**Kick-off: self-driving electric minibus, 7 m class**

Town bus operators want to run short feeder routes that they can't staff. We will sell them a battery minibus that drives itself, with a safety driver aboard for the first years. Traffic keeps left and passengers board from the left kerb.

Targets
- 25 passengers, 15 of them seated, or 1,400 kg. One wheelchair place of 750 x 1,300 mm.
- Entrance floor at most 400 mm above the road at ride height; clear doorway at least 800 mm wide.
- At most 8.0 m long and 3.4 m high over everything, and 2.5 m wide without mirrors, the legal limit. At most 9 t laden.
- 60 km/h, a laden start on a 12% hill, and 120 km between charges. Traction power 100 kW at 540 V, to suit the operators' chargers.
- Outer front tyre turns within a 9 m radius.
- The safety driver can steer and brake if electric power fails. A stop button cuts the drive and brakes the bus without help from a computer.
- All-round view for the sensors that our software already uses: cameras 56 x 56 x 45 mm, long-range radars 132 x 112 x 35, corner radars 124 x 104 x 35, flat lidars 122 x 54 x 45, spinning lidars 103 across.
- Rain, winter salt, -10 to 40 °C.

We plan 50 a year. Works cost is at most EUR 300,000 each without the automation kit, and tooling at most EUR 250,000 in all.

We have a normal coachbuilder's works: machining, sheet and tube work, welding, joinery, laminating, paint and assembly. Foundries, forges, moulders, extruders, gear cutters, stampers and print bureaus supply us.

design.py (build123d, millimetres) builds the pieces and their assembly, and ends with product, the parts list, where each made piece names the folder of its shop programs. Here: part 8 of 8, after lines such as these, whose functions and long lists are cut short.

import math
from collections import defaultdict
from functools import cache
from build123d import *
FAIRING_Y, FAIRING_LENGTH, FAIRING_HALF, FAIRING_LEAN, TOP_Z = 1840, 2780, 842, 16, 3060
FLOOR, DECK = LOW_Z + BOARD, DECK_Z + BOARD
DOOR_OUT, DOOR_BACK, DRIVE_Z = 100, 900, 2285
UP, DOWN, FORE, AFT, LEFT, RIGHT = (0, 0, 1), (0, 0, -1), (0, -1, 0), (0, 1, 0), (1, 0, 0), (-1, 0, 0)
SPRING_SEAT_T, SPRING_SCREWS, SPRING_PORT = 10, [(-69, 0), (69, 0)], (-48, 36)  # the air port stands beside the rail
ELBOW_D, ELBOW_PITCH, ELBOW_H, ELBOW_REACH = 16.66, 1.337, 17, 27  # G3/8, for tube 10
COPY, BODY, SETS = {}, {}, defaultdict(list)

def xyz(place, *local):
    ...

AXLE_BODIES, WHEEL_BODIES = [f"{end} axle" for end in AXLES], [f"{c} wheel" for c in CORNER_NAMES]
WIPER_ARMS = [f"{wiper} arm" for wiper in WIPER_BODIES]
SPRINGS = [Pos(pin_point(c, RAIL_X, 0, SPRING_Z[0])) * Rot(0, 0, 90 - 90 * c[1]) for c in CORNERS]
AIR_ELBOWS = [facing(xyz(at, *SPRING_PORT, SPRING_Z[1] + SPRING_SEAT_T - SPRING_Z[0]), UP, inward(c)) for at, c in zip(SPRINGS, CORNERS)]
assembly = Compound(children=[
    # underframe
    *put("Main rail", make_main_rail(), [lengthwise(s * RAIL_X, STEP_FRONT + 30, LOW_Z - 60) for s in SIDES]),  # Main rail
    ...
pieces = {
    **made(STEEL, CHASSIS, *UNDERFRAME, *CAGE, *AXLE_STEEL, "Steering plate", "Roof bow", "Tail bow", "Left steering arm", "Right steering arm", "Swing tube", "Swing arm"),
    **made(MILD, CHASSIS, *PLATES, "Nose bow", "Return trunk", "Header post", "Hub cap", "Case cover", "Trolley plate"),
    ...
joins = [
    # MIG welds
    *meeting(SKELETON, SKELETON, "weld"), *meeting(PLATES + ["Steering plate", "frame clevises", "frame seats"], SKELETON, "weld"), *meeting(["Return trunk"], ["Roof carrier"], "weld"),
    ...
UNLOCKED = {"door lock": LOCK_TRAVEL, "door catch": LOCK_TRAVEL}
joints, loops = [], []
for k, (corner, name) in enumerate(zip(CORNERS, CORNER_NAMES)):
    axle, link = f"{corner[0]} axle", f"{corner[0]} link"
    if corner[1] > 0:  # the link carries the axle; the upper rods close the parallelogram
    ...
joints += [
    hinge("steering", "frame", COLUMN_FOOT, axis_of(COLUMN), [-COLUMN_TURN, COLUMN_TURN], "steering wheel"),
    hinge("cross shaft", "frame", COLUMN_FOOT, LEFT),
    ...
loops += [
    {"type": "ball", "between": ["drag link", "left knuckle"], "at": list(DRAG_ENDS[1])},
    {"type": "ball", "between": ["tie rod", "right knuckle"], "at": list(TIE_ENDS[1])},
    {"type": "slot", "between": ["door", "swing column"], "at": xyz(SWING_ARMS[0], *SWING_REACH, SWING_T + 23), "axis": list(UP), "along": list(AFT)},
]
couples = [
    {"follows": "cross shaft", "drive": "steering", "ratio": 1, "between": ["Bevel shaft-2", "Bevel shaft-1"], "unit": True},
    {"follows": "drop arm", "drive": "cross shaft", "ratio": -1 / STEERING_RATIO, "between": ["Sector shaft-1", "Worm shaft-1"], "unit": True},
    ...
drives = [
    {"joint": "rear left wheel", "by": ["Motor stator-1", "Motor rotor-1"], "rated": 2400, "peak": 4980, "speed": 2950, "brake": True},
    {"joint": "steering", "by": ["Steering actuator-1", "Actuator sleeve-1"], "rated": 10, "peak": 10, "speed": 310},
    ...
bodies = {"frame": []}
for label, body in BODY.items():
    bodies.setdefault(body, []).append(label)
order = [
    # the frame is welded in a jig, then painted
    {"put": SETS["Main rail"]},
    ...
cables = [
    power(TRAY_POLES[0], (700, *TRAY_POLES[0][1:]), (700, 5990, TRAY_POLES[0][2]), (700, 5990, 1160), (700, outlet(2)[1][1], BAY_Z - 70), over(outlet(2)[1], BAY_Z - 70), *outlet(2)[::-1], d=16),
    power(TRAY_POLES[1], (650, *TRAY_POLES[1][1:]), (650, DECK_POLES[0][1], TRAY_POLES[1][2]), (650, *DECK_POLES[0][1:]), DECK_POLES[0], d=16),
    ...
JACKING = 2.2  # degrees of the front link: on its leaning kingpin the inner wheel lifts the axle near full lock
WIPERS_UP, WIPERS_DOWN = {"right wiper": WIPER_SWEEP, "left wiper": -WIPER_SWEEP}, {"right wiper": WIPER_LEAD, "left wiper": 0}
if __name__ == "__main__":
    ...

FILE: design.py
    product = {
        "name": "Self-driving electric minibus",
        "yearly": 50,
        "pieces": pieces,
        "bodies": bodies,
        "joins": joins,
        "joints": joints,
        "loops": loops,
        "couples": couples,
        "followers": [{"joint": arm, "between": [blade, "Windscreen-1"], "toward": 1} for arm, blade in zip(WIPER_ARMS, SETS["Wiper blade"])],
        "drives": drives,
        "cables": cables,
        "order": order,
        "rolls": {"along": list(FORE), "wheels": [[body, *[tyre for tyre in SETS["Tyre"] if BODY[tyre] == body]] for body in WHEEL_BODIES], "driven_by": "rear left wheel"},
        "tools": [{"on": "Middle floor-1", "at": [0, 2800, FLOOR], "payload_kg": 1400}],
        "carries": [{"on": ["Entrance floor-1", "Middle floor-1", "Rear floor-1", "Rear deck-1"], "newtons": 13700}],
        "spec": {"grams": 6500000, "size": [7200, None, TOP_Z], "volts": 540, "watts": 100000,
                 "flows": [{"of": "air", "bar": 8, "in": xyz(AIR_ELBOWS[0], ELBOW_REACH - 3, 0, ELBOW_H), "out": xyz(SPRINGS[0], *SPRING_PORT, 215), "bore": 5}]},
        "show": [
            {"move": UNLOCKED, "seconds": 0.2},
            {"move": {"door plug": DOOR_OUT, "front suspension": -4, "rear suspension": 4}, "seconds": 0.5},
            {"move": {"door slide": DOOR_BACK}, "seconds": 1},
            {"move": {"door slide": 0}, "seconds": 1},
            {"move": {"door plug": 0, "front suspension": 0, "rear suspension": 0}, "seconds": 0.5},
            {"move": {"door lock": 0, "door catch": 0, **WIPERS_DOWN}, "seconds": 0.2},
            {"move": {"rear left wheel": 100, "steering": 600, "front suspension": -JACKING, **WIPERS_UP}, "seconds": 0.7},
            {"move": {"rear left wheel": 200, "steering": 0, "front suspension": 0, **WIPERS_DOWN}, "seconds": 0.7},
            {"move": {"rear left wheel": 300, "steering": -600, "front suspension": -JACKING, **WIPERS_UP}, "seconds": 0.7},
            {"move": {"rear left wheel": 400, "steering": 0, "front suspension": 0, **WIPERS_DOWN}, "seconds": 0.7},
            {"move": {"rear left wheel": 420, "right wiper": 0}, "seconds": 0.2},
        ],
    }
